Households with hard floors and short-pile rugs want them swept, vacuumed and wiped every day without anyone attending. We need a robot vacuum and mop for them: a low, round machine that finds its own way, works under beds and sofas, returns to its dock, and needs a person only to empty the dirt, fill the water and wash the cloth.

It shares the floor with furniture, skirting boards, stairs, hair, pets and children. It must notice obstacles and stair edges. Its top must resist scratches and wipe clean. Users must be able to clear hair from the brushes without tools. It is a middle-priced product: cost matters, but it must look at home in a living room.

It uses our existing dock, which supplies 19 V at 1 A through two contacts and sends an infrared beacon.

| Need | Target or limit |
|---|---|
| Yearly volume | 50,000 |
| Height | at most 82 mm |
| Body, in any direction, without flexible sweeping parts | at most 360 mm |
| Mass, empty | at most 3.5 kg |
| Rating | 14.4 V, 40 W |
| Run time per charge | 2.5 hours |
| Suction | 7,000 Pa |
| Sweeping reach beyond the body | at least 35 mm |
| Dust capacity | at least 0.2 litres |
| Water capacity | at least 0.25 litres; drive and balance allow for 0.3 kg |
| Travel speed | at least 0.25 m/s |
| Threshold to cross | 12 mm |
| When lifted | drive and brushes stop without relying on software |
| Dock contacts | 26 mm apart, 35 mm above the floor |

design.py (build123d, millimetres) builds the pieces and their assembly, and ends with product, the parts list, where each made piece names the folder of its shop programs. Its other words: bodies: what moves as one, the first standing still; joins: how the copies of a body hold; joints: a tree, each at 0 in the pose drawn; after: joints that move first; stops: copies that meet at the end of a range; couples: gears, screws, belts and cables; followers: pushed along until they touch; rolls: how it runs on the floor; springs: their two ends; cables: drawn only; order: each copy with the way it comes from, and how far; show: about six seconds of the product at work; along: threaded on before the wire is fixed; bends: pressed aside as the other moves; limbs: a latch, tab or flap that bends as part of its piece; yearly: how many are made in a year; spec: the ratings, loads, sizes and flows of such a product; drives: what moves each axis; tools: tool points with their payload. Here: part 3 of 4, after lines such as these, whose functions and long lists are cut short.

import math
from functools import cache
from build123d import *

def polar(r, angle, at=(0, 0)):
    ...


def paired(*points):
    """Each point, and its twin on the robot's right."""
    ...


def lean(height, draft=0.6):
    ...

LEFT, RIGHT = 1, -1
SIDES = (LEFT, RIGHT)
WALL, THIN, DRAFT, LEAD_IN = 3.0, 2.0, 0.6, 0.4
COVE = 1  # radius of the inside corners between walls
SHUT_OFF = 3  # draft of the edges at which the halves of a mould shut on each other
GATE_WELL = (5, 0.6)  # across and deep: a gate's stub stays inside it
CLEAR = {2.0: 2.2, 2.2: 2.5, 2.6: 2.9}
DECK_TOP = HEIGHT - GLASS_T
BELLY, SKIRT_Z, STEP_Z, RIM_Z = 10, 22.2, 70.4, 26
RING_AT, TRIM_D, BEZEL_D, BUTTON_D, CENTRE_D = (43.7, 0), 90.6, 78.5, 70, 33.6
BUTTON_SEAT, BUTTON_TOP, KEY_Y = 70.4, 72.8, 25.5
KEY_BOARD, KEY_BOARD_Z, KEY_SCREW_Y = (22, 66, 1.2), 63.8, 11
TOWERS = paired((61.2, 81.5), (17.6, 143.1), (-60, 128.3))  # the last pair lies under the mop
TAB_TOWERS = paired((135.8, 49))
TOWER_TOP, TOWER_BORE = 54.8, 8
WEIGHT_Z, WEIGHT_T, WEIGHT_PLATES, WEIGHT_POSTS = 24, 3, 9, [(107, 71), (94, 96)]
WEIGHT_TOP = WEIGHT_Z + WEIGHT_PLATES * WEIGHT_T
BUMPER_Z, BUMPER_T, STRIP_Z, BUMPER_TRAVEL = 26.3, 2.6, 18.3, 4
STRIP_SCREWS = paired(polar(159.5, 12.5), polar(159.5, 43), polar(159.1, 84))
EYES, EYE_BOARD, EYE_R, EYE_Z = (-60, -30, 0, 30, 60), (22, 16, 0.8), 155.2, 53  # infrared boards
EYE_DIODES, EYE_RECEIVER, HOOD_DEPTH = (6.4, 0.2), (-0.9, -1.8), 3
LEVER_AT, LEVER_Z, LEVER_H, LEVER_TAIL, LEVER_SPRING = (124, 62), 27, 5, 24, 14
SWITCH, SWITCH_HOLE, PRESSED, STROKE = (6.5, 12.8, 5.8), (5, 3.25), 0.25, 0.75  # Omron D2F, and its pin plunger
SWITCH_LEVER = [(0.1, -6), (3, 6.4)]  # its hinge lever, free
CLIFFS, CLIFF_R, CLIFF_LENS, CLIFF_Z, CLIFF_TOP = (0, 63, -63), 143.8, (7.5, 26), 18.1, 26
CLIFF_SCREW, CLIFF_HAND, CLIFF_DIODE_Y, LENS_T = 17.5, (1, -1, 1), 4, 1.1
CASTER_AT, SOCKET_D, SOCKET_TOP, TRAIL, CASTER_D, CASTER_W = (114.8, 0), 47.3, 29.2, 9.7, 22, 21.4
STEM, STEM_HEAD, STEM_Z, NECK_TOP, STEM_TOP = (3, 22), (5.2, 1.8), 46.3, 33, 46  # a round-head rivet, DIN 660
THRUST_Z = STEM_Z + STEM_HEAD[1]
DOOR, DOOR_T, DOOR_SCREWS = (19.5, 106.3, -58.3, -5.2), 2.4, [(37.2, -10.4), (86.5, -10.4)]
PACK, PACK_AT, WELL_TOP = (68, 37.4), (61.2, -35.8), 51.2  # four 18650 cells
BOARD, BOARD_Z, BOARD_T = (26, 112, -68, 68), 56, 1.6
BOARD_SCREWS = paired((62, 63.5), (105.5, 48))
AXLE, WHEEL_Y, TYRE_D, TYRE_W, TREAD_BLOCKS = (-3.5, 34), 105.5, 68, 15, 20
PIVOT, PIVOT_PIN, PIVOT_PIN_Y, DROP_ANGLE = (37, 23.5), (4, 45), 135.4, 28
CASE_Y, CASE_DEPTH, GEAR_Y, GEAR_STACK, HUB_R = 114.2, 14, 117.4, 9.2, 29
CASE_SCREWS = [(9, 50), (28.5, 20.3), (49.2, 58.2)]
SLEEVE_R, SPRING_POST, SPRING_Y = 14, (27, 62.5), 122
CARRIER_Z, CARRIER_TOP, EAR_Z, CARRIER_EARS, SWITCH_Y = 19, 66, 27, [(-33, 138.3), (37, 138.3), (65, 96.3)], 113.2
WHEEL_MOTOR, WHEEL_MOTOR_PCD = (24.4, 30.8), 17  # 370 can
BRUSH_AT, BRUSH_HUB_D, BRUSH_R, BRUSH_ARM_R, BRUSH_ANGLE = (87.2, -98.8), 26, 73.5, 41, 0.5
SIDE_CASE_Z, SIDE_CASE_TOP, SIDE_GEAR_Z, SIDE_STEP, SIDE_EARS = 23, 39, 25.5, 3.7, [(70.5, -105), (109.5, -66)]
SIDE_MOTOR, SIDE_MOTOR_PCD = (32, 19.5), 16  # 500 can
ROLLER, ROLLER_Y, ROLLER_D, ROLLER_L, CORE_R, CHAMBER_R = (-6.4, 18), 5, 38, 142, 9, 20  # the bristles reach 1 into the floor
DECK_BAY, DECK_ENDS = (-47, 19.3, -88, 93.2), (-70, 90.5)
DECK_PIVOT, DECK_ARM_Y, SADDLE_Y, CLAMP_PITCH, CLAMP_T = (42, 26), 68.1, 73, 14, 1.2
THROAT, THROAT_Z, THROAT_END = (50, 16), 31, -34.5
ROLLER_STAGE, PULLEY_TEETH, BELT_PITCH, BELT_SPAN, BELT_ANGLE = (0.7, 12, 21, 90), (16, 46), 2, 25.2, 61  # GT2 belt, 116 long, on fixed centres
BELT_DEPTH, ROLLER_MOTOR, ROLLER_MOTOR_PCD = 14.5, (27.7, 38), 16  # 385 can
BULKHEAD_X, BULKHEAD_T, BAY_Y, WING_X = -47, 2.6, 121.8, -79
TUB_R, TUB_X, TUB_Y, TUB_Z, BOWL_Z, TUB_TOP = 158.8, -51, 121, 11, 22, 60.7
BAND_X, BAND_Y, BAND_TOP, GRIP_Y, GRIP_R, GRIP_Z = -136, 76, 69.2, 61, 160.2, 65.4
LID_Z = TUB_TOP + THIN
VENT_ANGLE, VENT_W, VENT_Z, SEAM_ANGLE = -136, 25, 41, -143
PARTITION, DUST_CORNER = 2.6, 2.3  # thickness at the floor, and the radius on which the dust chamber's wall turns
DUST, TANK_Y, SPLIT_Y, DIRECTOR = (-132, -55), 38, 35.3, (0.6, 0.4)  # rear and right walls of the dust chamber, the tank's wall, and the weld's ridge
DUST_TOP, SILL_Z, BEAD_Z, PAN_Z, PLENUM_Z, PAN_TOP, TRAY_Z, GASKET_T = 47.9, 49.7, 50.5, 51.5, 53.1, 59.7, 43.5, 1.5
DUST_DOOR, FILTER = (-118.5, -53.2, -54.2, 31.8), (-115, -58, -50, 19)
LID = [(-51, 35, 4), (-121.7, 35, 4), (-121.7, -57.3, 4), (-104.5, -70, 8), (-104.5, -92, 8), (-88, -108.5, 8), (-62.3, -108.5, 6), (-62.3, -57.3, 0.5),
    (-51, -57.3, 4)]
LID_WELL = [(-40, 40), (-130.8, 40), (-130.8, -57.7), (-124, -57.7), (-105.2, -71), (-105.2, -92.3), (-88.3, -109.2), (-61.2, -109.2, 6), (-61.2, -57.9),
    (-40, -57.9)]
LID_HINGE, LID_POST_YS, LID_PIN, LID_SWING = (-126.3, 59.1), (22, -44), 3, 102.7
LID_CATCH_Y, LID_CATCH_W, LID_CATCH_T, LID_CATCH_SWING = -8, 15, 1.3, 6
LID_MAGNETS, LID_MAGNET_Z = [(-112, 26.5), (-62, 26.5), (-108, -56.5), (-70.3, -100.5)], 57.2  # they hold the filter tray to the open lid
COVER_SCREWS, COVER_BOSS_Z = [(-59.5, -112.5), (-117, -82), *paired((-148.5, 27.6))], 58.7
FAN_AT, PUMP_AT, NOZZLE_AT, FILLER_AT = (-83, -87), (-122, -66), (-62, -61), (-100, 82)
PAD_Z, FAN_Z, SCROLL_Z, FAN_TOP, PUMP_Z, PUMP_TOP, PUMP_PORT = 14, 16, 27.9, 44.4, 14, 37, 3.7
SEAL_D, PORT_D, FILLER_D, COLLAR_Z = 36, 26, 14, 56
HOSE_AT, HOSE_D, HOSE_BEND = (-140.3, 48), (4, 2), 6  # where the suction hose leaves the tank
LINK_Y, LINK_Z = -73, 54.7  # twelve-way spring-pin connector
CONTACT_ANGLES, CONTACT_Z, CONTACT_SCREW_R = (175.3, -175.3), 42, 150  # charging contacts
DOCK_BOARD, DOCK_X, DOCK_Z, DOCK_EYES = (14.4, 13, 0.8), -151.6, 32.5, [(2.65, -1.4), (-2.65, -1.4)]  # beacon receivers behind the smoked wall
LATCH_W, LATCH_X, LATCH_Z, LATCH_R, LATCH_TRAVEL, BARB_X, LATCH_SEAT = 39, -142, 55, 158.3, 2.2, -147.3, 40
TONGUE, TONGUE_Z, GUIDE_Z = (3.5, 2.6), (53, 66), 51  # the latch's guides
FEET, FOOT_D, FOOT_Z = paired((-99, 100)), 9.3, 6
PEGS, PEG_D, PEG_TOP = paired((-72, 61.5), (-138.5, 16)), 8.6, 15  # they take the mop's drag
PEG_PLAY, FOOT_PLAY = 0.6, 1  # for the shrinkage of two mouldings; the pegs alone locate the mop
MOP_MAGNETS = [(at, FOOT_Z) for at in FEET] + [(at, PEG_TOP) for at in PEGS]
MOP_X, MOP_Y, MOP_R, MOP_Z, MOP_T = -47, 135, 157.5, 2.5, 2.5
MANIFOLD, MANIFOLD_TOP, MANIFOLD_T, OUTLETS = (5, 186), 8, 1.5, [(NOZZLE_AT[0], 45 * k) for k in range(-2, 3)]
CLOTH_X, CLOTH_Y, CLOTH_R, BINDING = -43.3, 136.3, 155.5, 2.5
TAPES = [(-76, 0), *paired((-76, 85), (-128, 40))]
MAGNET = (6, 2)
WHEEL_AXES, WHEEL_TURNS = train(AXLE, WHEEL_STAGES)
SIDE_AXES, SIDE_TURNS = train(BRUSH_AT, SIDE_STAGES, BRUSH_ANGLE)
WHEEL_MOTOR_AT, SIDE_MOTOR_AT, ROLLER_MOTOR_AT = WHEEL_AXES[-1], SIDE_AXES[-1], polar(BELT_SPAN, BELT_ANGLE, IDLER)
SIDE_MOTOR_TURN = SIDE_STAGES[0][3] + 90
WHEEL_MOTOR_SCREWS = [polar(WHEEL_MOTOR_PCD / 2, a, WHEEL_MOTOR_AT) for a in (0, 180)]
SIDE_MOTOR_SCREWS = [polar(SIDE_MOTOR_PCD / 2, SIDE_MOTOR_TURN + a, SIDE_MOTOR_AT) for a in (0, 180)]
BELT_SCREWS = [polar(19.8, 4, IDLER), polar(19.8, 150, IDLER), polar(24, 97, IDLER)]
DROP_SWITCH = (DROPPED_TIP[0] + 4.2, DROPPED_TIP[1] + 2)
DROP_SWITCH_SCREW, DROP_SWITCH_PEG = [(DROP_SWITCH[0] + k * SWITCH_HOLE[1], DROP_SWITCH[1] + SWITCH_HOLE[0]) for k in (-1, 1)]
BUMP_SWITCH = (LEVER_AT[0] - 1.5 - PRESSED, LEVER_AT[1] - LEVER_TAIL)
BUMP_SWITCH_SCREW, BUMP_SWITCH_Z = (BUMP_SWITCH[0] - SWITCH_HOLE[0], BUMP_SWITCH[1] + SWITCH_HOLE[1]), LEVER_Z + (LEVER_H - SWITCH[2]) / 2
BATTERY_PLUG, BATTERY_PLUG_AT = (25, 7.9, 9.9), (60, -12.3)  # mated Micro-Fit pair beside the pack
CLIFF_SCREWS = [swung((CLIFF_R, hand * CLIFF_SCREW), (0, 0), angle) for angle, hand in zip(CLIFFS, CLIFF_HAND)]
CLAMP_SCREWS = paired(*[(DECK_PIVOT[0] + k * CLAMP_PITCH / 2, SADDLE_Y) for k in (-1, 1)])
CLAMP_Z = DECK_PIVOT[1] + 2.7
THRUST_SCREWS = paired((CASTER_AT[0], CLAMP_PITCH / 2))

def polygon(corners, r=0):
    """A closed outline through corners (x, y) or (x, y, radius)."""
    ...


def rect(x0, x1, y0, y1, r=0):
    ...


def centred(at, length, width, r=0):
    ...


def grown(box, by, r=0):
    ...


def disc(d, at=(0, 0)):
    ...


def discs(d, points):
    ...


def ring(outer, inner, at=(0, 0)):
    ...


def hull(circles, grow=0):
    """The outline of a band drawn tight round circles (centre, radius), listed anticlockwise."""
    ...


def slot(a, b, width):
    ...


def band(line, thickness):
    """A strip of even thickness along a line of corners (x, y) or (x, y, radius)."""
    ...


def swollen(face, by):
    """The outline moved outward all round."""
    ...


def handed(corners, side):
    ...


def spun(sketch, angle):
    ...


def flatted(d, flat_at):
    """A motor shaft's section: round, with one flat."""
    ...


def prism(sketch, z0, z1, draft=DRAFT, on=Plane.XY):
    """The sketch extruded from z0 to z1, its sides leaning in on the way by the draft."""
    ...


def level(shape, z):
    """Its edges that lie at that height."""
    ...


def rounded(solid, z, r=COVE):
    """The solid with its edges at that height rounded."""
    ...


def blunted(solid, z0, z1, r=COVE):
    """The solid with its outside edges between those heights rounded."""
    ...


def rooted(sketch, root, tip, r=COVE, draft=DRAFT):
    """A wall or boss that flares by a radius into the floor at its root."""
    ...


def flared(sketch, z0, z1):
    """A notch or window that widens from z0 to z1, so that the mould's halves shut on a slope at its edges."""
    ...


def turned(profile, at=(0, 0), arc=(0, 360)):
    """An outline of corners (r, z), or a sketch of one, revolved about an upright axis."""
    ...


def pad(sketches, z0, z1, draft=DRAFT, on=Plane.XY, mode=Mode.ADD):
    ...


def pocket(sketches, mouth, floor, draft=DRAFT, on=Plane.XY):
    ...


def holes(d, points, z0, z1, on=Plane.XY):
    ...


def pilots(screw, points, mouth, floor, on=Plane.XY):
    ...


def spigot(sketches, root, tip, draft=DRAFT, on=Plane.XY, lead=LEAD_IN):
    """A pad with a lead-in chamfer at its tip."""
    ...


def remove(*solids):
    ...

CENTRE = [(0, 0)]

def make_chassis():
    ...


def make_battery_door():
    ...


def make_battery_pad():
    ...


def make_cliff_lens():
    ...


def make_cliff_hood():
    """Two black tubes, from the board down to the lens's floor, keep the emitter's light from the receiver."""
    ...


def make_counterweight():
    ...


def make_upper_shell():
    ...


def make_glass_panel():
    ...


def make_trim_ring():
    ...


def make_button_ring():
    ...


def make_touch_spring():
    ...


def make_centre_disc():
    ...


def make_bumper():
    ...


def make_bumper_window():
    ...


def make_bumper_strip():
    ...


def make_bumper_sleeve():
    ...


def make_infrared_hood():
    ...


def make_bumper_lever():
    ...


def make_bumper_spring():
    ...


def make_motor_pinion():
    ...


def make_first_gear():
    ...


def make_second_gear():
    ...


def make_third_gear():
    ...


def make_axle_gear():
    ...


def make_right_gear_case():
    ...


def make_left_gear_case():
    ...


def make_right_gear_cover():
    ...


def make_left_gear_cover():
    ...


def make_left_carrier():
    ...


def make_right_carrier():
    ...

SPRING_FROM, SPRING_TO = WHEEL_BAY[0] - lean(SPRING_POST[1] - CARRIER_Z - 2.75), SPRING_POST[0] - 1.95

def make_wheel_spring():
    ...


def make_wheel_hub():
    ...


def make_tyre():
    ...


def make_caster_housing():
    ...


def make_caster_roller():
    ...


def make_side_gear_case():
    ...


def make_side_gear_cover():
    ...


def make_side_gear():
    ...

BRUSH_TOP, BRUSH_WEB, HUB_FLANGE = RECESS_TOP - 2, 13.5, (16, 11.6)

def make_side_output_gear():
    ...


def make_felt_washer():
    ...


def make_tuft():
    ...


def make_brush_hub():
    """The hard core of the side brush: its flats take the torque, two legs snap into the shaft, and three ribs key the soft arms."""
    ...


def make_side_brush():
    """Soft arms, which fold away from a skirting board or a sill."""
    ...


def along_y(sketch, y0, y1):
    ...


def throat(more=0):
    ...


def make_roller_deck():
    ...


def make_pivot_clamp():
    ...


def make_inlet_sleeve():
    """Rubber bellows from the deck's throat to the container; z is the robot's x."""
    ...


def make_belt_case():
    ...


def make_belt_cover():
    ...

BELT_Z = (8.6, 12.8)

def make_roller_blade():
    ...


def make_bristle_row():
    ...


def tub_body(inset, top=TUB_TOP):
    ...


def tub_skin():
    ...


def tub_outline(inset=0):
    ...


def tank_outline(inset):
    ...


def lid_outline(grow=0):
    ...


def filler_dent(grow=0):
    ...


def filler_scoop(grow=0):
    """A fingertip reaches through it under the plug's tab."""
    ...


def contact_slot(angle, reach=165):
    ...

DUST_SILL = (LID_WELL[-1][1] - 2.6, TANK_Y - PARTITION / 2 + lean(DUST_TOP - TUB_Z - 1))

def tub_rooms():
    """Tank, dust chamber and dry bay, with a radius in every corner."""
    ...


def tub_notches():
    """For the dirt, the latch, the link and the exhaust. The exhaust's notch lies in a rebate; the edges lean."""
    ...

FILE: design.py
def make_container_tub():
    screws, post = [polar(CONTACT_SCREW_R, a) for a in CONTACT_ANGLES], (BARB_X, 0)
    with BuildPart() as inside:
        add([rooted(disc(PEG_D + 4.2, place), TUB_Z + THIN, PEG_TOP + MAGNET[1] + 1.5) for place in PEGS])
        add(rooted(ring(38.4, 34.4, FAN_AT), TUB_Z + THIN, FAN_Z + 6) - prism(centred((FAN_AT[0] + 18, FAN_AT[1]), 8, 4.2), TUB_Z + 1, FAN_Z + 7, -0.6))
        pad([ring(d, d - 3.6, FAN_AT) for d in (28, 20, 12)], TUB_Z + 1, PAD_Z)
        pad(ring(15.6, 12.25, PUMP_AT), TUB_Z + 1, PUMP_Z + 8, 0)
        pad(centred(PUMP_AT, 13, 1.5), TUB_Z + 1, PUMP_Z)
        pad(disc(2.8, NOZZLE_AT), TUB_Z + 1, 18.5, 0)
        pad(discs(4.4, screws), CONTACT_Z, TUB_Z + 1, -0.55)
        pad(discs(4.4, COVER_SCREWS), COVER_BOSS_Z, TUB_Z + 1, -0.55)
        pad([centred(post, 7, 1.3), centred(post, 1.3, 7)], LATCH_SEAT, TUB_Z + 1, -0.55)
        pad([centred(post, 4.4, 1.3), centred(post, 1.3, 4.4)], LATCH_SEAT, LATCH_SEAT + 3, 0)
        pad([rect(DOCK_X - 2.3, DOCK_X + 1.5, side * 6.2, side * 11.5) for side in SIDES], TUB_Z + 1, DOCK_Z + DOCK_BOARD[1] / 2)
        pocket(centred((DOCK_X - DOCK_BOARD[2] / 2, 0), DOCK_BOARD[2] + 0.2, DOCK_BOARD[0] + 0.3), DOCK_Z - DOCK_BOARD[1] / 2, CONTACT_Z - 1, -0.6)
        add(tub_body(1), mode=Mode.INTERSECT)
    with BuildPart() as tub:
        add(tub_skin())
        remove(*tub_rooms())
        # the dust chamber's walls end lower, and the dirt is tipped out over the front one
        pocket(rect(DUST[0] - 4, TUB_X + 1, *DUST_SILL), DUST_TOP, TUB_TOP + 1, -0.6)
        add(inside.part)
        remove(*tub_notches())
        pad([spun(rect(152.7, 157.2, y - 0.6, y + 0.6), VENT_ANGLE) for y in (-8, -3, 7)], TUB_TOP, BOWL_Z - 3, -0.55)  # the exhaust's vanes
        add(tub_skin(), mode=Mode.INTERSECT)
        pocket(throat(), TUB_X + 1, TUB_X - 4, 0, Plane.YZ)
        pocket([contact_slot(a) for a in CONTACT_ANGLES], CONTACT_Z - 0.6, CONTACT_Z + 0.7, 0)
        pocket(discs(6, FEET), FOOT_Z + MAGNET[1] + 1.4, 28, -0.6)
        holes(1.4, [NOZZLE_AT], 5, 20)
        pilots(2.2, screws, CONTACT_Z, CONTACT_Z - 9)
        pilots(2.2, COVER_SCREWS, COVER_BOSS_Z, COVER_BOSS_Z - 9)
    return tub.part


STOP_X, FRAME_X = BULKHEAD_X - BULKHEAD_T + lean(TUB_TOP - BELLY) - 0.01, (DUST[0] - 1, TUB_X - 0.15)


def container_stop(side):
    return rect(TUB_X - 1, STOP_X, side * 95, side * 105)


def frame_step(left):
    """The leaning ends of the wall by which the frame hangs from the roof."""
    return prism(rect(FRAME_X[0], TUB_X, SPLIT_Y - 10, left), TUB_TOP, DUST_TOP, SHUT_OFF)


def make_container_top():
    """Welded on: the tank's roof, and the frame on which the filter lid shuts."""
    (rear, right), (width, height), (hinge_x, hinge_z), front = DUST, DIRECTOR, LID_HINGE, FRAME_X[1]
    lug = polygon([(front - 1, DUST_TOP), (front + 1.1, DUST_TOP), (front + 1.1, DUST_TOP + 0.4), (front + 0.2, SILL_Z), (front - 1, SILL_Z)])
    with BuildPart() as top:
        pad([tub_outline() & rect(-170, 0, SPLIT_Y, 130), container_stop(LEFT)], TUB_TOP, LID_Z, 0)
        add(prism(rect(-170, 0, SPLIT_Y - 3, TANK_Y - 0.9), TUB_TOP, DUST_TOP) & frame_step(TANK_Y + 1))
        remove(rounded(prism(rect(FRAME_X[0] - 2, TUB_X + 2, SPLIT_Y - 10, SPLIT_Y), SILL_Z, LID_Z + 1, -0.6), SILL_Z))
        pad(rect(FRAME_X[0] + 0.15, front, right - 0.9, SPLIT_Y - 0.6), DUST_TOP, SILL_Z, 0)
        pad(grown(DUST_DOOR, 1.2, 3.2), SILL_Z, BEAD_Z, 0)
        pocket(rect(*DUST_DOOR, 2), DUST_TOP - 1, PAN_Z, 0)
        add(along_y(lug, LID_CATCH_Y - 3.6, LID_CATCH_Y + 3.6))
        for y in LID_POST_YS:
            pad(centred((hinge_x, y), 6.8, 2.5), SILL_Z, hinge_z + LID_PIN / 2 - 0.1)
            remove(along_y(slot(LID_HINGE, (hinge_x, LID_Z), LID_PIN + 0.25), y - 2, y + 2))
        # filler, and the collar that squeezes the suction hose by a tenth; it is sunk, so that the hose has room to bend under the cover
        pad(filler_dent(THIN), TUB_TOP, TUB_TOP - THIN, 0)
        pad([filler_scoop(THIN), disc(12.2, HOSE_AT)], TUB_TOP, COLLAR_Z)
        pad(disc(FILLER_D + 3.6, FILLER_AT), TUB_TOP - 1, COLLAR_Z, 0)
        pocket(filler_dent(), LID_Z, TUB_TOP, 0)
        pocket([filler_scoop(), disc(8.6, HOSE_AT)], LID_Z, COLLAR_Z + THIN)
        holes(FILLER_D, [FILLER_AT], 50, 65)
        holes(0.9 * HOSE_D[0], [HOSE_AT], 50, 65)
        # the tongues locate it; the ridges, drawn as moulded, melt into the tub's walls
        tongue = tank_outline(2.15).faces()[0]
        pad(tongue.fillet_2d(COVE, tongue.vertices().group_by(Axis.Y)[0]) - tank_outline(3.35), TUB_TOP, TUB_TOP - 1.8, 0)
        pad(rect(rear + 1.1, rear + 2.3, right + 3, SPLIT_Y - 3), DUST_TOP, DUST_TOP - 1.8, 0)
        pad(tank_outline(1 - width / 2) - tank_outline(1 + width / 2), TUB_TOP, TUB_TOP - height, 30)
        pad(band([(rear, SPLIT_Y + 1), (rear, right, DUST_CORNER), (front - 1, right), (front - 1, SPLIT_Y + 1)], width), DUST_TOP, DUST_TOP - height, 30)
    return top.part


def band_outline(inset=0):
    front = [(BAND_X + 4.5 - inset, BAND_Y - inset), (BAND_X - inset, GRIP_Y)]
    return disc(2 * (TUB_R - inset)) & polygon([(-170, BAND_Y - inset), (-170, inset - BAND_Y), *handed(front, RIGHT), *front[::-1]])


def grip_strips(inset=0):
    """The lengths of the band, on each side of the latch, that carry a lip."""
    return [rect(-170, BAND_X - 5, side * (LATCH_W / 2 + inset), side * (GRIP_Y - inset)) for side in SIDES]


def under_grips():
    return flared(rect(-220, BAND_X - 5, -GRIP_Y - 0.1, GRIP_Y + 0.1), GRIP_Z, TUB_TOP - 1) - prism(disc(2 * TUB_R - 0.4), TUB_TOP - 1, GRIP_Z, -0.6)


def latch_slot():
    half = LATCH_W / 2 + 0.25
    return prism(rect(-170, LATCH_X + 0.4, -half, half), BAND_TOP, GUIDE_Z, -0.6) + flared(rect(-220, 1.6 - TUB_R, -half, half), BAND_TOP, TUB_TOP - 1)


def latch_grooves():
    return prism(centred((BARB_X, 0), TONGUE[0] + 0.35, LATCH_W + 2 * TONGUE[1] + 0.6), GUIDE_Z, TONGUE_Z[1])


def pin_keepers():
    return [rect(LID_WELL[1][0] - 0.8, LID_HINGE[0] + 1.8, y - side * 1.2, y + side * 5) for y, side in zip(LID_POST_YS, SIDES)]


def under_keepers():
    return [flared(keeper, TUB_TOP, SILL_Z) & prism(rect(LID_WELL[1][0] - 0.8, 0, -90, 90), SILL_Z, TUB_TOP) for keeper in pin_keepers()]


def lid_well():
    well = flared(polygon(LID_WELL), SILL_Z, LID_Z + 1)
    return well.fillet(COVE, [e for e in level(well, SILL_Z) if e.center().Y < DUST[1] - 10])


def make_container_cover():
    """Screwed on, over the blower, the pump and the wiring. It guides the latch, and shuts the lid's pins in."""
    half, roof = LATCH_W / 2 + 0.3, BAND_TOP - THIN
    with BuildPart() as cover:
        pad([tub_outline() & rect(-170, 0, -130, SPLIT_Y - 0.2), container_stop(RIGHT)], TUB_TOP, LID_Z, 0)
        pad(swollen(polygon(LID_WELL), 2.4) & rect(-170, TUB_X, -130, SPLIT_Y - 0.2), TUB_TOP, DUST_TOP, SHUT_OFF)
        fillet([e for e in level(cover.part, TUB_TOP) if -135 < e.center().X < TUB_X - 6 and -115 < e.center().Y < 30], COVE)
        pocket(rect(FRAME_X[0] - 0.3, 0, DUST[1] - 1.2, TANK_Y), DUST_TOP - 1, SILL_Z + 0.2, 0)
        remove(lid_well())
        pad(pin_keepers(), TUB_TOP, LID_Z, 0)
        remove(*under_keepers())
        # the blower's inlet, with a bead for the gasket and three spokes under its mesh
        pad(ring(PORT_D + 5.4, PORT_D + 3, FAN_AT), SILL_Z, BEAD_Z, 0)
        holes(PORT_D, [FAN_AT], DUST_TOP - 1, BEAD_Z)
        pad([spun(rect(0, PORT_D / 2 + 1, -0.7, 0.7), 120 * k).moved(Location(FAN_AT)) for k in range(3)], DUST_TOP, SILL_Z, 0)
        pad(disc(3.4, (PUMP_AT[0], PUMP_AT[1] - 5)), TUB_TOP, PUMP_TOP + 0.2, 1)  # holds the pump down
        # the band, with its two lips
        pad(band_outline(0.05), LID_Z, BAND_TOP, 1)
        for strip, middle in zip(grip_strips(), grip_strips(1.8)):
            pad([strip & ring(2 * GRIP_R, 2 * TUB_R - 2), (strip - middle) & ring(2 * GRIP_R + 0.8, 2 * TUB_R - 2)], GRIP_Z, BAND_TOP)
        remove(under_grips())
        remove(blunted(prism(band_outline(2.1), TUB_TOP - 1, roof, 1), TUB_TOP, BAND_TOP))
        pad([rect(-154.6, LATCH_X + 2.3, -half - 1.8, half + 1.8), centred((BARB_X, 0), TONGUE[0] + 3.6, 2 * (half + TONGUE[1] + 1.6))], roof + 0.5, GUIDE_Z)
        pad(rect(-157, -154, -half - 1.8, half + 1.8) & disc(2 * TUB_R - 2), TUB_TOP, roof + 0.5, 0)
        remove(latch_slot(), latch_grooves())
        for place in COVER_SCREWS:
            pad(disc(7.6, place), roof + 0.5 if place[0] < BAND_X else TUB_TOP, COVER_BOSS_Z)
        pocket(discs(4.6, COVER_SCREWS), COVER_BOSS_Z + 1.8, BAND_TOP + 1, -0.6)
        holes(CLEAR[2.2], COVER_SCREWS, COVER_BOSS_Z - 1, LID_Z)
    return cover.part


LID_CATCH_X, LID_CATCH_FOOT = TUB_X + 0.15, DUST_TOP - 2.2


def lid_catch_window():
    return flared(rect(LID_CATCH_X, TUB_X + 5, LID_CATCH_Y - 3.8, LID_CATCH_Y + 3.8), DUST_TOP, LID_Z + 1)


def make_filter_lid():
    """The dust bin's door. It swings up and back with the filter, whose clean side stays shut."""
    (x0, x1, y0, y1), (hinge_x, hinge_z), rear = FILTER, LID_HINGE, LID[1][0]
    ear = disc(2 * (LID_Z - hinge_z), LID_HINGE) + rect(hinge_x, rear - 0.3, hinge_z, LID_Z) + rect(hinge_x, rear + 1, TUB_TOP, LID_Z)
    with BuildPart() as lid:
        pad(lid_outline(), TUB_TOP, LID_Z, 0)
        for y, side in zip(LID_POST_YS, SIDES):
            plan = centred((hinge_x, y - side * 3.2), 14, 3.4)
            add(along_y(ear, y - side * 1, y - side * 6) & (prism(plan, hinge_z, LID_Z + 1) + prism(plan, hinge_z, SILL_Z)))
            add(along_y(disc(LID_PIN, LID_HINGE), y - side * 3, y + side * 1.6))
        pad(discs(8.6, LID_MAGNETS), TUB_TOP, LID_MAGNET_Z)
        pad(discs(2.4, [(x, y) for x in (x0 + 3, x1 - 3) for y in (y0 + 3, y1 - 3)]), TUB_TOP, PLENUM_Z)  # hold the filter down
        holes(MAGNET[0] + 0.05, LID_MAGNETS, LID_MAGNET_Z, LID_MAGNET_Z + MAGNET[1])
        # the catch: a springy loop that snaps under the frame's lug, with a lip for a finger
        pad(centred((TUB_X - 0.5, LID_CATCH_Y), 2, LID_CATCH_W), TUB_TOP, LID_Z, 0)
        pad(centred((LID_CATCH_X + LID_CATCH_T / 2, LID_CATCH_Y), LID_CATCH_T + 0.2, LID_CATCH_W), LID_Z, LID_CATCH_FOOT)
        pad(rect(LID_CATCH_X + 0.5, LID_CATCH_X + 3.6, LID_CATCH_Y - 3.6, LID_CATCH_Y + 3.6), DUST_TOP - 1.2, DUST_TOP, 0)
        remove(lid_catch_window())
    return lid.part


def make_lid_gasket():
    with BuildPart() as gasket:
        pad(lid_outline(-0.2) - lid_outline(-3.2), 0, GASKET_T, 0)
    return gasket.part


def make_filter_gasket():
    with BuildPart() as gasket:
        pad([grown(DUST_DOOR, 2.1, 4.1), disc(PORT_D + 7.6, FAN_AT), rect(FAN_AT[0] - 3, FAN_AT[0] + 3, FAN_AT[1], DUST_DOOR[2])], 0, GASKET_T, 0)
        pocket([grown(DUST_DOOR, -0.9, 1.1), disc(PORT_D + 1, FAN_AT)], -1, 2, 0)
    return gasket.part


def make_filter_tray():
    """A pan under the lid, with a well for the filter and a port over the blower. Only narrow beads press the gaskets."""
    x0, x1, y0, y1 = FILTER
    with BuildPart() as tray:
        pad(lid_outline(), PAN_Z, PLENUM_Z, 0)
        add(rooted(lid_outline(-1) - lid_outline(-2.4), PLENUM_Z, PAN_TOP, 0.7))
        add(rooted(rect(*FILTER, 3), PAN_Z, TRAY_Z, 0.7))
        pad(discs(8.6, LID_MAGNETS), PLENUM_Z, LID_MAGNET_Z)
        holes(MAGNET[0] + 0.05, LID_MAGNETS, LID_MAGNET_Z, LID_MAGNET_Z - MAGNET[1])
        remove(rounded(prism(grown(FILTER, -1.3, 1.7), PLENUM_Z, TRAY_Z + 1.3), TRAY_Z + 1.3, 0.6))
        pitch = (y1 - y0 - 5) / 3
        pocket([centred(((x0 + x1) / 2, (y0 + y1) / 2 + k * pitch), x1 - x0 - 8, pitch - 2.5, 1.5) for k in (-1, 0, 1)], TRAY_Z - 1, TRAY_Z + 2, 0)
        holes(PORT_D, [FAN_AT], PAN_Z - 1, PAN_TOP)
    return tray.part


def make_mesh():
    with BuildPart() as mesh:
        pad(grown(FILTER, -2, 1.5), TRAY_Z + 1.3, TRAY_Z + 1.6, 0)
    return mesh.part


def make_blower_mesh():
    with BuildPart() as mesh:
        pad(disc(PORT_D + 2.6), 0, 0.25, 0)
    return mesh.part


def make_hepa_filter():
    x0, x1, y0, y1 = FILTER
    low, high, pleats = TRAY_Z + 1.6, PLENUM_Z, 26
    folds = [(y0 + 3.5 + (y1 - y0 - 7) * k / pleats, (low + 0.3, high - 0.8)[k % 2]) for k in range(pleats + 1)]
    with BuildPart() as hepa:
        pad(grown(FILTER, -1.5, 1.6) - grown(FILTER, -4), low, high, 0)
        pad(polygon(folds + [(y, z + 0.7) for y, z in folds[::-1]]), x0 + 3.5, x1 - 3.5, 0, Plane.YZ)
    return hepa.part


def make_inlet_flap():
    with BuildPart() as flap:
        pad(centred((0, 1.2), THROAT[0] + 4, THROAT[1] + 5.6, 2), 0, 1, 0)
    return flap.part


def make_blower_seal():
    with BuildPart() as seal:
        pad(ring(SEAL_D, PORT_D + 1), 0, 5, 0)
    return seal.part


def make_blower_pad():
    with BuildPart() as cushion:
        pad(disc(28), 0, 3, 0)
    return cushion.part


def make_exhaust_foam():
    with BuildPart() as foam:
        pad(centred((0, 0), VENT_W + 1, TUB_TOP - VENT_Z + 1.3, 1), 0, 3, 0)
    return foam.part


def make_fill_plug():
    with BuildPart() as plug:
        pad(filler_dent(-0.5), TUB_TOP, LID_Z - 0.1, 0)
        pad(disc(FILLER_D + 0.3, FILLER_AT), TUB_TOP, COLLAR_Z - 1, 0)
        pad(disc(FILLER_D + 0.9, FILLER_AT), COLLAR_Z - 0.1, COLLAR_Z - 1, 0)  # bead that catches under the collar
        holes(10, [FILLER_AT], COLLAR_Z - 1, TUB_TOP)
        holes(1, [FILLER_AT], COLLAR_Z, LID_Z)  # vent: so narrow that the water's skin keeps it shut when the container is tipped
    return plug.part


def make_latch():
    face = centred((0, (LATCH_Z + BAND_TOP) / 2), LATCH_W, BAND_TOP - LATCH_Z, 1)
    (thick, proud), (low, high) = TONGUE, TONGUE_Z
    tongue = polygon([(BARB_X - thick / 2, low), (BARB_X + thick / 2, low), (BARB_X + thick / 2 - lean(high - low), high), (BARB_X - thick / 2 + lean(high - low), high)])
    with BuildPart() as latch:
        pad(face, BARB_X, LATCH_X, on=Plane.YZ)
        pad(face, BARB_X, -LATCH_R - 1, on=Plane.YZ)
        add([along_y(tongue, side * (LATCH_W / 2 - 1), side * (LATCH_W / 2 + proud)) for side in SIDES])
        pad(disc(2 * LATCH_R), 50, 75, 0, mode=Mode.INTERSECT)
        add(along_y(polygon([(BARB_X, BAND_TOP - 0.5), (BARB_X + 4.8, BAND_TOP - 0.5), (BARB_X + 4.8, BAND_TOP - 0.1), (BARB_X + 0.8, BAND_TOP + 1.6),
            (BARB_X, BAND_TOP + 1.6)]), -9, 9))
        pad(disc(4.4, (BARB_X, 0)), LATCH_Z + 0.5, LATCH_Z - 2.5, 0)
        pocket(centred((0, (LATCH_Z + BAND_TOP) / 2), LATCH_W - 3.6, BAND_TOP - LATCH_Z - 3.6, 1), -LATCH_R, LATCH_X - THIN, on=Plane.YZ)
        pocket(disc(GATE_WELL[0], (0, (LATCH_Z + BAND_TOP) / 2)), LATCH_X, LATCH_X - GATE_WELL[1], 30, Plane.YZ)
    return latch.part


def make_latch_spring():
    with BuildPart() as spring:
        pad(ring(6, 4.8), 0, LATCH_Z - LATCH_SEAT, 0)
    return spring.part


def make_dock_hood():
    """A black wall between the two receivers: each sees the beacon only from its own side."""
    with BuildPart() as hood:
        pad(centred((0, DOCK_EYES[0][1]), 11.8, 9.8, 1), 0, HOOD_DEPTH, 0)
        pocket([centred(place, 4.1, 7.4, 0.4) for place in DOCK_EYES], -1, HOOD_DEPTH + 1, 0)
    return hood.part


CONTACT_T, CONTACT_W, CONTACT_TAIL, CONTACT_DROP, CONTACT_REACH = 0.5, 10, 4, 14, TUB_R - 0.2 - CONTACT_SCREW_R


def make_charging_contact():
    """x runs outward from its screw."""
    corner = CONTACT_REACH + CONTACT_T / 2
    with BuildPart() as contact:
        add(along_y(band([(-CONTACT_TAIL, CONTACT_T / 2), (corner, CONTACT_T / 2, 2.5 * CONTACT_T), (corner, -CONTACT_DROP)], CONTACT_T), -CONTACT_W / 2, CONTACT_W / 2))
        holes(CLEAR[2.2], CENTRE, -1, 1)
    return contact.part


def hose(points):
    with BuildPart() as tube:
        with BuildLine() as way:
            FilletPolyline(*points, radius=HOSE_BEND)
        add(Solid.sweep(ring(*HOSE_D).faces()[0].moved(Plane(points[0], z_dir=Vector(points[1]) - Vector(points[0])).location), way.wire()))
    return tube.part


def make_suction_hose():
    """It leaves the tank through the roof, so that no hose crosses the weld."""
    x, y, (run, dip), low, high = PUMP_AT[0] - PUMP_PORT, PUMP_AT[1], HOSE_AT, 48.8, LID_Z + HOSE_D[0] / 2 + 0.4
    return hose([(x, y, PUMP_TOP + 0.3), (x, y, low), (run + 4, y, low), (run, y + 11, low), (run, SPLIT_Y - 5, low), (run, SPLIT_Y - 5, high), (run, dip, high), (run, dip, 40),
        (run + 8, dip, TUB_Z + 4)])


def make_delivery_hose():
    """It turns over beside the lid's well, and runs forward under the pump's leads and the blower's scroll."""
    x, y, high, low = PUMP_AT[0] + PUMP_PORT, PUMP_AT[1], 47.6, 21
    leg = (x + 4.5, y - 11.5)
    return hose([(x, y, PUMP_TOP + 0.3), (x, y, high), (*leg, high), (*leg, low), (x + 16, NOZZLE_AT[1], low), (*NOZZLE_AT, 25.3), (*NOZZLE_AT, TUB_Z + 2.5)])


# Mop
def half_moon(front, half, radius, corner):
    return disc(2 * radius) & rect(-170, front, -half, half, corner)


def tape_outlines(more=0):
    return [centred(at, 16 + more, 40 + more, 2) for at in TAPES]


def manifold(more=0):
    return centred((NOZZLE_AT[0], 0), MANIFOLD[0] + 2 * more, MANIFOLD[1] + 2 * more, 2 + more)


def make_mop_plate():
    top = MOP_Z + MOP_T
    with BuildPart() as plate:
        pad(half_moon(MOP_X, MOP_Y, MOP_R, 6), MOP_Z, top, 8)
        pad(rect(-72, MOP_X - 0.3, 0.3 - MOP_Y, MOP_Y - 0.3) & rect(-90, MOP_X - 0.3, 0.3 - MOP_Y, MOP_Y - 0.3, 5.7) - rect(-90, MOP_X - 2.3, 2.3 - MOP_Y,
            MOP_Y - 2.3, 3.7), top - 0.5, 7, 0)
        pad(discs(12.6, FEET), top, FOOT_Z + 1.3, 0)
        spigot(discs(PEG_D, PEGS), top, PEG_TOP, lead=0.5)
        pocket(discs(PEG_D - 3.4, PEGS), MOP_Z, PEG_TOP - MAGNET[1] - 1.5)
        # a closed channel, kept full by the pump: its five narrow outlets share the water evenly
        pad(manifold(MANIFOLD_T) - manifold(), top, MANIFOLD_TOP)
        holes(FOOT_D + FOOT_PLAY, FEET, FOOT_Z, TUB_Z)
        for place, z in MOP_MAGNETS:
            holes(MAGNET[0] + 0.05, [place], z, z - MAGNET[1])
        holes(1, OUTLETS, 0, top)
        pocket(tape_outlines(0.4), MOP_Z, MOP_Z + 0.5, 0)
    return plate.part


def make_manifold_cover():
    with BuildPart() as cover:
        pad(manifold(MANIFOLD_T), MANIFOLD_TOP, MANIFOLD_TOP + MANIFOLD_T, 0)
        pad(manifold(-0.1), MANIFOLD_TOP, MANIFOLD_TOP - 0.5, 0)
        holes(4.3, [NOZZLE_AT], MANIFOLD_TOP, TUB_Z)
        holes(2.4, [NOZZLE_AT], MOP_Z, TUB_Z)
    return cover.part


def make_nozzle_seal():  # closed-cell sponge
    with BuildPart() as seal:
        pad(ring(8, 4), 0, 2, 0)
    return seal.part


def make_hook_tape():
    with BuildPart() as tape:
        pad(centred((0, 0), 16, 40, 2), 0, 1, 0)
    return tape.part


def cloth_outline(inset):
    return half_moon(CLOTH_X - inset, CLOTH_Y - inset, CLOTH_R - inset, 3.5 - inset)


def make_cloth():
    with BuildPart() as cloth:
        pad(cloth_outline(BINDING), 0, 2, 0)
    return cloth.part


def make_cloth_binding():
    with BuildPart() as binding:
        pad(cloth_outline(0) - cloth_outline(BINDING), 0, MOP_Z - 0.1, 0)
    return binding.part


# Circuit boards, bare
BOARD_CORNERS = [(BOARD[0], BOARD[2]), (76, BOARD[2]), (84, -57), (BOARD[1], -57), (BOARD[1], 57), (84, 57), (76, BOARD[3]), (BOARD[0], BOARD[3])]
CLIFF_BOARD, ENCODER_BOARD, MOTOR_TAG = (-4, 4, -14.5, CLIFF_SCREW + 3.5, 1), (22, 22, 1), 8.5
# Where each lead plugs into the main board's edge, and the bearing along which it leaves
PLUGS = {
    "battery": (BOARD[1], -16, 0), "bumper": (BOARD[1], 6, 0), "front cliff": (BOARD[1], 26, 0), "left bump": (BOARD[1], 35, 0), "right bump": (BOARD[1], -31, 0),
    "left cliff": (92, 57, 90), "right cliff": (92, -57, -90), "side motor": (BOARD[1], -39.5, 0), "left wheel": (49, BOARD[3], 90), "right wheel": (49, BOARD[2], -90),
    "roller motor": (BOARD[0], -14, 180), "keys": (BOARD[0], 18, 180), "container": (BOARD[0], 44, 180),
}
BATTERY_PEG = (BOARD[1] - 4.58, PLUGS["battery"][1])  # of a Micro-Fit socket
CLIFF_PADS, EYE_PADS, DOCK_PADS, ENCODER_PADS, KEY_PADS = (0, 9.6), (0, 5.5), (0, 4.8), (7.5, 0), (-8.5, 0)  # where leads are soldered to the small boards


def make_main_board():
    with BuildPart() as board:
        pad(polygon(BOARD_CORNERS), 0, BOARD_T, 0)
        holes(3, [*BOARD_SCREWS, BATTERY_PEG], -1, 3)
    return board.part


def make_key_board():
    with BuildPart() as board:
        pad(centred((0, 0), *KEY_BOARD[:2]), 0, KEY_BOARD[2], 0)
        holes(CLEAR[2.2], [(0, side * KEY_SCREW_Y) for side in SIDES], -1, 3)
    return board.part


def make_cliff_board():
    with BuildPart() as board:
        pad(rect(*CLIFF_BOARD[:4]), 0, CLIFF_BOARD[4], 0)
        holes(CLEAR[2.2], [(0, CLIFF_SCREW)], -1, 3)
    return board.part


def make_infrared_board():
    with BuildPart() as board:
        pad(centred((0, 0), *EYE_BOARD[:2]), 0, EYE_BOARD[2], 0)
    return board.part


def make_dock_board():
    with BuildPart() as board:
        pad(centred((0, 0), *DOCK_BOARD[:2]), 0, DOCK_BOARD[2], 0)
    return board.part


def make_encoder_board():
    with BuildPart() as board:
        pad(disc(ENCODER_BOARD[0]), 0, ENCODER_BOARD[2], 0)
        holes(3, CENTRE, -1, 3)
        holes(1.5, [(0, side * MOTOR_TAG) for side in SIDES], -1, 3)
    return board.part


# Bought parts
def screw(d, length, head=None):
    """A cross-recessed pan head screw: thread-forming, or ISO 7045 where its head (across, high) is given."""
    across, high = head or (1.9 * d, 0.83 * d)
    point = (0.38 * d, 0.12 * d) if head else (0.1 * d, 0.8 * d)
    with BuildPart() as part:
        add(turned([(0, -length), (point[0], -length), (d / 2, point[1] - length), (d / 2, 0), (across / 2, 0), (across / 2, 0.55 * high),
            (0.32 * across, high), (0, high)]))
        pocket([centred((0, 0), 0.5 * across, 0.14 * across), centred((0, 0), 0.14 * across, 0.5 * across)], high, 0.35 * high, 0)
    return part.part


def pin(d, length):
    with BuildPart() as part:
        pad(disc(d), 0, length, 0)
        chamfer(part.edges().filter_by(GeomType.CIRCLE), d / 10)
    return part.part


def bush(outer, inner, length):
    with BuildPart() as part:
        pad(ring(outer, inner) if inner else disc(outer), 0, length, 0)
    return part.part


def can_motor(size, boss, shaft, pitch, thread, tail=0):
    """A brushed motor's can: its face on z = 0, the shaft toward +z and two tags behind."""
    d, length = size
    with BuildPart() as can:
        pad(disc(d), 0, -length, 0)
        fillet(can.edges().filter_by(GeomType.CIRCLE), 1)
        pad(disc(boss), 0, 1.6, 0)
        pad(discs(1.4, [(0, side * MOTOR_TAG) for side in SIDES]), -length, -length - 2.5, 0)
        holes(shaft + 0.1, CENTRE, 2, -length if tail else 2 - length)
        holes(thread, [(k * pitch / 2, 0) for k in (-1, 1)], 0, -3.5)
    return can.part


def motor_shaft(d, flat_at, front, back):
    with BuildPart() as shaft:
        pad(disc(d), -back, 2.5, 0)
        pad(flatted(d, flat_at), 2.5, front, 0)
    return shaft.part


def make_microswitch():
    depth, length, height = SWITCH
    with BuildPart() as switch:
        pad(rect(-depth, 0, -length / 2, length / 2), 0, height, 0)
        pad([rect(-depth - 2.5, -depth, y - 0.45, y + 0.45) for y in (-5.08, 0, 5.08)], height / 2 - 0.2, height / 2 + 0.2, 0)
        holes(2.1, [(-SWITCH_HOLE[0], side * SWITCH_HOLE[1]) for side in SIDES], -1, height)
        pocket(rect(-3, 0, -0.7, 0.7), height / 2 - 1.55, height / 2 + 1.55, 0)
    return switch.part


def make_plunger():
    with BuildPart() as plunger:
        pad(rect(-3, PRESSED, -0.65, 0.65), SWITCH[2] / 2 - 1.5, SWITCH[2] / 2 + 1.5, 0)
    return plunger.part


def make_switch_lever():
    with BuildPart() as lever:
        pad(band(SWITCH_LEVER, 0.2), SWITCH[2] / 2 - 1.5, SWITCH[2] / 2 + 1.5, 0)
    return lever.part


def make_caster_stem():
    (d, length), (across, high) = STEM, STEM_HEAD
    with BuildPart() as stem:
        with BuildSketch(Plane.XZ):
            with BuildLine():
                Polyline((0, high), (0, -length), (d / 2 - 0.3, -length), (d / 2, 0.3 - length), (d / 2, 0), (across / 2, 0))
                TangentArc((0, high), (across / 2, 0), tangent=(1, 0))
            make_face()
        revolve(axis=Axis.Z)
    return stem.part


def make_battery_plug():
    with BuildPart() as plug:
        pad(centred((0, 0), *BATTERY_PLUG[:2]), 0, BATTERY_PLUG[2], 0)
    return plug.part


def make_battery():
    length, width = PACK
    with BuildPart() as pack:
        pad(centred((0, width / 2), width, width, 9.3), -length / 2, length / 2, 0, Plane.YZ)
    return pack.part


def volute(inset=0):
    return hull([((0, 1.5), 25.5), ((-3.5, 0), 25.5), ((0, -0.5), 24)], -inset)


def make_blower():
    with BuildPart() as blower:
        pad([disc(34), rect(16, 19.5, -1.9, 1.9)], FAN_Z, SCROLL_Z, 0)
        pad(volute() + rect(-29, -18, -8, 0), SCROLL_Z, FAN_TOP, 0)
        pocket(volute(1.5) + rect(-27.5, -14, -19, 0), SCROLL_Z + 1.5, FAN_TOP - 1.5, 0)
        holes(PORT_D, CENTRE, FAN_TOP, FAN_TOP - 2)
        holes(3.1, CENTRE, FAN_Z + 2, FAN_TOP)
    return blower.part


def make_impeller():
    with BuildPart() as impeller:
        pad(disc(3), FAN_Z + 2, SCROLL_Z + 8, 0)
        pad(disc(41), SCROLL_Z + 2.2, SCROLL_Z + 3.4, 0)
        pad([spun(slot((10, 0), (17, -10), 1), 40 * k) for k in range(9)], SCROLL_Z + 3.4, FAN_TOP - 3.4, 0)
        pad(ring(41, PORT_D), FAN_TOP - 3.4, FAN_TOP - 2.2, 0)
    return impeller.part


def make_pump():
    ports = [(k * PUMP_PORT, 0) for k in (-1, 1)]
    with BuildPart() as pump:
        pad(disc(12), PUMP_Z, PUMP_TOP - 8, 0)
        pad(disc(14.6), PUMP_TOP - 8, PUMP_TOP, 0)
        pad(discs(2.7, ports), PUMP_TOP, PUMP_TOP + 4.5, 0)
        holes(1.4, ports, PUMP_TOP - 3, PUMP_TOP + 5)
        pocket(disc(10), PUMP_TOP - 5, PUMP_TOP - 2, 0)
    return pump.part


def link_block(front, rear, inner, outer):
    """A connector that straddles a wall between x = front and rear, with a flange of that thickness on each side."""
    pad(rect(rear, front, -9, 9), 0, 6, 0)
    pad([rect(front, front + inner, -10.8, 10.8), rect(rear - outer, rear, -10.8, 10.8)], 0, 6, 0)


LINK_PINS = [(2.54 * (k - 2.5), 3 + row * 1.27) for k in range(6) for row in (-1, 1)]


def make_spring_pins():
    """The pins are drawn pressed in by 1.7 of their stroke: they follow the container through the play of its latch."""
    with BuildPart() as block:
        link_block(BULKHEAD_X - 0.35, BULKHEAD_X - BULKHEAD_T + 0.35, 3, 0.5)
        pad(discs(1.5, LINK_PINS), BULKHEAD_X - BULKHEAD_T, TUB_X + 0.65, 0, Plane.YZ)
    return block.part


def make_pad_block():
    with BuildPart() as block:
        link_block(TUB_X + 0.05, TUB_X - THIN - 0.15, 0.6, 1)
    return block.part


# Places
def at(xy=(0, 0), z=0, turn=0):
    return Location((*xy, z), (0, 0, turn))


def down(xy, z, turn=0):
    """Upside down."""
    return Plane(origin=(*xy, z), x_dir=(*polar(1, turn), 0), z_dir=(0, 0, -1)).location


def across(xz, y, way, turn=0):
    """The piece's z axis along the robot's y, to the left or to the right."""
    cos, sin = polar(1, turn)
    return Plane(origin=(xz[0], y, xz[1]), x_dir=(cos, 0, sin), z_dir=(0, way, 0)).location

def outboard(xz, y, side, turn=0):
    return across(xz, side * y, side, turn)


def inboard(xz, y, side, turn=0):
    return across(xz, side * y, -side, turn)


def facing(xy, z, bearing):
    """The piece's z axis level along that bearing, and its y axis up."""
    return Plane(origin=(*xy, z), x_dir=(*polar(1, bearing + 90), 0), z_dir=(*polar(1, bearing), 0)).location


def on_belt_case(xz=(0, 0), out=0, turn=0):
    return across(xz, DECK_ENDS[0] - out, RIGHT, turn)


LEVER_MID, GEAR_TOP, MOTOR_TAIL = LEVER_Z + LEVER_H / 2, GEAR_Y + GEAR_STACK, CASE_Y - WHEEL_MOTOR[1]
PACK_Z, ENCODER_Y = BELLY + DOOR_T, MOTOR_TAIL - 0.5
AXLE_BEARINGS, ROLLER_END = (CASE_Y + THIN - 5, WHEEL_Y - 0.5), ROLLER_Y + ROLLER_L / 2
CASTER_AXLE = (CASTER_AT[0] - TRAIL, CASTER_D / 2)
DROP_SWITCH_YS = (SWITCH_Y, -SWITCH_Y - SWITCH[2])
FLAP_X = TUB_X - THIN - lean(TUB_TOP - THROAT_Z)

if __name__ == "__main__":
    lens, cliff_board, infrared_board, encoder_board = make_cliff_lens(), make_cliff_board(), make_infrared_board(), make_encoder_board()
    cliff_hood, infrared_hood, weight = make_cliff_hood(), make_infrared_hood(), make_counterweight()
    switch, plunger, lever, bumper_spring, sleeve = make_microswitch(), make_plunger(), make_bumper_lever(), make_bumper_spring(), make_bumper_sleeve()
    pinion, first_gear, second_gear, third_gear, axle_gear = make_motor_pinion(), make_first_gear(), make_second_gear(), make_third_gear(), make_axle_gear()
    hub, tyre, wheel_spring, side_gear, tuft = make_wheel_hub(), make_tyre(), make_wheel_spring(), make_side_gear(), make_tuft()
    clamp, bristles, blade, contact, tape = make_pivot_clamp(), make_bristle_row(), make_roller_blade(), make_charging_contact(), make_hook_tape()
    wheel_motor, wheel_rotor = can_motor(WHEEL_MOTOR, 6.4, 2, WHEEL_MOTOR_PCD, 3, tail=True), motor_shaft(2, 0.75, 7.2, WHEEL_MOTOR[1] + 6)
    outer_688, inner_688, gear_pin, magnet, washer = bush(16, 11, 5), bush(10.6, 8, 5), pin(2, 14), bush(MAGNET[0], 0, MAGNET[1]), bush(7, 3.2, 0.5)
    screw_26x14, screw_26x8, screw_22x8, screw_22x6, screw_2x10 = screw(2.6, 14), screw(2.6, 8), screw(2.2, 8), screw(2.2, 6), screw(2, 10)
    assembly = Compound(children=[
        at() * make_chassis(),  # Chassis-1
        at() * make_upper_shell(),  # Upper shell-1
        at(z=DECK_TOP) * make_glass_panel(),  # Glass panel-1
        at(RING_AT, DECK_TOP) * make_trim_ring(),  # Trim ring-1
        at(RING_AT, BUTTON_SEAT) * make_button_ring(),  # Button ring-1
        at(RING_AT, BUTTON_SEAT) * make_centre_disc(),  # Centre disc-1
        at(RING_AT, KEY_BOARD_Z) * make_key_board(),  # Key board-1
        *[at(xy, KEY_BOARD_Z + KEY_BOARD[2]) * make_touch_spring() for xy in paired((RING_AT[0], KEY_Y))],  # Touch spring
        *[down((RING_AT[0], side * KEY_SCREW_Y), KEY_BOARD_Z) * screw_22x6 for side in SIDES],  # Key board screw
        *[down(xy, TOWER_TOP - WALL) * screw(2.6, 10) for xy in TOWERS],  # Shell screw
        at(z=BOARD_Z) * make_main_board(),  # Main board-1
        *[at(xy, BOARD_Z + BOARD_T) * screw_26x8 for xy in BOARD_SCREWS],  # Board screw
        at(PACK_AT, PACK_Z) * make_battery(),  # Battery-1
        at(BATTERY_PLUG_AT, PACK_Z) * make_battery_plug(),  # Battery plug-1
        at(PACK_AT, PACK_Z + PACK[1]) * make_battery_pad(),  # Battery pad-1
        at() * make_battery_door(),  # Battery door-1
        *[down(xy, 12.6) * screw_26x8 for xy in DOOR_SCREWS],  # Door screw
        *[at(polar(CLIFF_R, a), CLIFF_Z, a) * lens for a in CLIFFS],  # Cliff lens
        *[at(polar(CLIFF_R, a), CLIFF_Z, a) * cliff_hood for a in CLIFFS],  # Cliff hood
        *[down(polar(CLIFF_R, a), CLIFF_TOP + 2, a + 90 + 90 * hand) * cliff_board for a, hand in zip(CLIFFS, CLIFF_HAND)],  # Cliff board
        *[at(xy, CLIFF_TOP + 2) * screw_22x6 for xy in CLIFF_SCREWS],  # Cliff screw
        at((0, LINK_Y), LINK_Z) * make_spring_pins(),  # Spring-pin connector-1
        *[at(z=WEIGHT_Z + k * WEIGHT_T) * weight for k in range(WEIGHT_PLATES)],  # Counterweight
        *[at(xy, WEIGHT_TOP) * washer for xy in WEIGHT_POSTS],  # Counterweight washer
        *[at(xy, WEIGHT_TOP + 0.5) * screw(2.6, 10) for xy in WEIGHT_POSTS],  # Counterweight screw

        at() * make_bumper(),  # Bumper-1
        at() * make_bumper_window(),  # Bumper window-1
        at() * make_bumper_strip(),  # Bumper strip-1
        *[down(xy, BUMPER_Z - 2.5) * screw_22x8 for xy in STRIP_SCREWS],  # Strip screw
        *[facing(polar(EYE_R, a), EYE_Z, a) * infrared_board for a in EYES],  # Infrared board
        *[facing(polar(EYE_R + EYE_BOARD[2], a), EYE_Z, a) * infrared_hood for a in EYES],  # Infrared hood
        *[at(xy, TOWER_TOP - WALL) * sleeve for xy in TAB_TOWERS],  # Bumper sleeve
        *[down(xy, TOWER_TOP - WALL - 1) * screw_26x14 for xy in TAB_TOWERS],  # Sleeve screw
        *[place(xy, LEVER_MID) * lever for place, xy in zip((at, down), paired(LEVER_AT))],  # Bumper lever
        *[at(xy, LEVER_Z + LEVER_H + 0.3) * washer for xy in paired(LEVER_AT)],  # Lever washer
        *[at(xy, LEVER_Z + LEVER_H + 0.8) * screw_22x8 for xy in paired(LEVER_AT)],  # Lever screw
        *[facing(xy, LEVER_MID, 0) * bumper_spring for xy in paired((LEVER_AT[0] + 1.5, BUMP_SWITCH[1]))],  # Bumper spring
        *[at(xy, BUMP_SWITCH_Z) * switch for xy in paired(BUMP_SWITCH)],  # Bump switch
        *[at(xy, BUMP_SWITCH_Z) * plunger for xy in paired(BUMP_SWITCH)],  # Bump plunger
        *[at(xy, BUMP_SWITCH_Z + SWITCH[2]) * screw_2x10 for xy in paired(BUMP_SWITCH_SCREW)],  # Bump switch screw

        at() * make_left_carrier(),  # Left carrier-1
        at() * make_right_carrier(),  # Right carrier-1
        *[at(xy, EAR_Z + THIN) * screw_26x8 for xy in paired(*CARRIER_EARS)],  # Carrier screw
        *[inboard(PIVOT, PIVOT_PIN_Y, side) * pin(*PIVOT_PIN) for side in SIDES],  # Pivot pin
        *[facing(xy, SPRING_POST[1], 0) * wheel_spring for xy in paired((SPRING_FROM, SPRING_Y))],  # Wheel spring
        *[across(DROP_SWITCH, y, LEFT, -90) * switch for y in DROP_SWITCH_YS],  # Drop switch
        *[across(DROP_SWITCH, y, LEFT, -90) * make_switch_lever() for y in DROP_SWITCH_YS],  # Drop lever
        *[outboard(DROP_SWITCH_SCREW, SWITCH_Y + SWITCH[2], side) * screw_2x10 for side in SIDES],  # Drop switch screw
        outboard((0, 0), CASE_Y, LEFT) * make_left_gear_case(),  # Left gear case-1
        outboard((0, 0), CASE_Y, RIGHT) * make_right_gear_case(),  # Right gear case-1
        outboard((0, 0), CASE_Y, LEFT) * make_left_gear_cover(),  # Left gear cover-1
        outboard((0, 0), CASE_Y, RIGHT) * make_right_gear_cover(),  # Right gear cover-1
        *[outboard(xz, CASE_Y + CASE_DEPTH - 1, side) * screw_22x8 for xz in CASE_SCREWS for side in SIDES],  # Gear cover screw
        *[outboard(WHEEL_MOTOR_AT, CASE_Y, side) * wheel_motor for side in SIDES],  # Wheel motor
        *[outboard(WHEEL_MOTOR_AT, CASE_Y, side, WHEEL_TURNS[4]) * wheel_rotor for side in SIDES],  # Wheel rotor
        *[outboard(xz, CASE_Y + THIN, side) * screw(3, 5, (5.6, 2.4)) for xz in WHEEL_MOTOR_SCREWS for side in SIDES],  # Wheel motor screw
        *[inboard(WHEEL_MOTOR_AT, ENCODER_Y, side, 180) * encoder_board for side in SIDES],  # Encoder board
        *[outboard(WHEEL_MOTOR_AT, MOTOR_TAIL - 6, side) * bush(10, 1.96, 2.5) for side in SIDES],  # Encoder magnet
        *[outboard(WHEEL_MOTOR_AT, GEAR_Y - 0.4, side, WHEEL_TURNS[4]) * pinion for side in SIDES],  # Wheel pinion
        *[outboard(WHEEL_AXES[3], GEAR_Y, side, WHEEL_TURNS[3]) * first_gear for side in SIDES],  # First gear
        *[inboard(WHEEL_AXES[2], GEAR_TOP, side, WHEEL_TURNS[2]) * second_gear for side in SIDES],  # Second gear
        *[outboard(WHEEL_AXES[1], GEAR_Y, side, WHEEL_TURNS[1]) * third_gear for side in SIDES],  # Third gear
        *[inboard(AXLE, GEAR_TOP, side) * axle_gear for side in SIDES],  # Axle gear
        *[outboard(xz, CASE_Y + 0.9, side) * gear_pin for xz in WHEEL_AXES[1:4] for side in SIDES],  # Gear pin
        *[outboard(AXLE, y, side) * outer_688 for y in AXLE_BEARINGS for side in SIDES],  # Axle bearing outer
        *[outboard(AXLE, y, side) * inner_688 for y in AXLE_BEARINGS for side in SIDES],  # Axle bearing inner
        *[outboard(AXLE, WHEEL_Y, side) * hub for side in SIDES],  # Wheel hub
        *[outboard(AXLE, WHEEL_Y, side) * tyre for side in SIDES],  # Tyre
        *[inboard(AXLE, WHEEL_Y - TYRE_W / 2 + 0.5, side) * screw_26x8 for side in SIDES],  # Hub screw

        at(CASTER_AT) * make_caster_housing(),  # Caster housing-1
        across(CASTER_AXLE, 0, LEFT) * make_caster_roller(),  # Caster roller-1
        across(CASTER_AXLE, -16, LEFT) * pin(3, 32),  # Caster pin-1
        at(CASTER_AT, STEM_Z) * make_caster_stem(),  # Caster stem-1
        at(CASTER_AT, THRUST_Z, 90) * clamp,  # Thrust plate-1
        *[at(xy, THRUST_Z + CLAMP_T) * screw_22x8 for xy in THRUST_SCREWS],  # Caster screw

        at() * make_side_gear_case(),  # Side gear case-1
        at() * make_side_gear_cover(),  # Side gear cover-1
        *[at(xy, SIDE_CASE_TOP + THIN) * screw_26x14 for xy in SIDE_EARS],  # Side gearbox screw
        down(SIDE_MOTOR_AT, SIDE_CASE_TOP + THIN, SIDE_MOTOR_TURN) * can_motor(SIDE_MOTOR, 6.4, 2, SIDE_MOTOR_PCD, 2),  # Side motor-1
        down(SIDE_MOTOR_AT, SIDE_CASE_TOP + THIN, SIDE_TURNS[3]) * motor_shaft(2, 0.75, 8.2, SIDE_MOTOR[1] - 2.1),  # Side rotor-1
        *[down(xy, SIDE_CASE_TOP) * screw(2, 5, (4, 1.6)) for xy in SIDE_MOTOR_SCREWS],  # Side motor screw
        down(SIDE_MOTOR_AT, SIDE_CASE_TOP - 1.8, SIDE_TURNS[3]) * pinion,  # Side pinion-1
        down(SIDE_AXES[2], SIDE_GEAR_Z + SIDE_STEP + 7, SIDE_TURNS[2]) * side_gear,  # First side gear-1
        down(SIDE_AXES[1], SIDE_GEAR_Z + 7, SIDE_TURNS[1]) * side_gear,  # Second side gear-1
        down(BRUSH_AT, SIDE_GEAR_Z + 3.4, BRUSH_ANGLE) * make_side_output_gear(),  # Side output gear-1
        *[at(xy, SIDE_CASE_Z + 0.9) * gear_pin for xy in SIDE_AXES[1:3]],  # Side gear pin
        at(BRUSH_AT, BRUSH_TOP + 1) * bush(10, 7, 5.5),  # Side bush-1
        at(BRUSH_AT, BRUSH_TOP) * make_felt_washer(),  # Felt washer-1
        at(BRUSH_AT, 0, BRUSH_ANGLE) * make_brush_hub(),  # Brush hub-1
        at(BRUSH_AT, 0, BRUSH_ANGLE) * make_side_brush(),  # Side brush-1
        *[at(BRUSH_AT, 0, BRUSH_ANGLE + 120 * k) * tuft for k in range(3)],  # Tuft

        at() * make_roller_deck(),  # Roller deck-1
        *[at(xy, CLAMP_Z) * clamp for xy in paired((DECK_PIVOT[0], SADDLE_Y))],  # Pivot clamp
        *[at(xy, CLAMP_Z + CLAMP_T) * screw_22x6 for xy in CLAMP_SCREWS],  # Clamp screw
        facing((0, 0), 0, 0) * make_inlet_sleeve(),  # Inlet sleeve-1
        on_belt_case() * make_belt_case(),  # Belt case-1
        on_belt_case() * make_belt_cover(),  # Belt cover-1
        *[on_belt_case(xz, BELT_DEPTH + 1.8) * screw(2.2, 22) for xz in BELT_SCREWS[:2]],  # Belt case screw
        on_belt_case(BELT_SCREWS[2], BELT_DEPTH + 1.8) * screw_22x8,  # Belt cover screw-1
        on_belt_case(ROLLER_MOTOR_AT, 0, BELT_ANGLE) * can_motor(ROLLER_MOTOR, 10, 2.3, ROLLER_MOTOR_PCD, 2.5),  # Roller motor-1
        on_belt_case(ROLLER_MOTOR_AT) * motor_shaft(2.3, 0.9, BELT_Z[1] + 1.1, ROLLER_MOTOR[1] - 2.1),  # Roller rotor-1
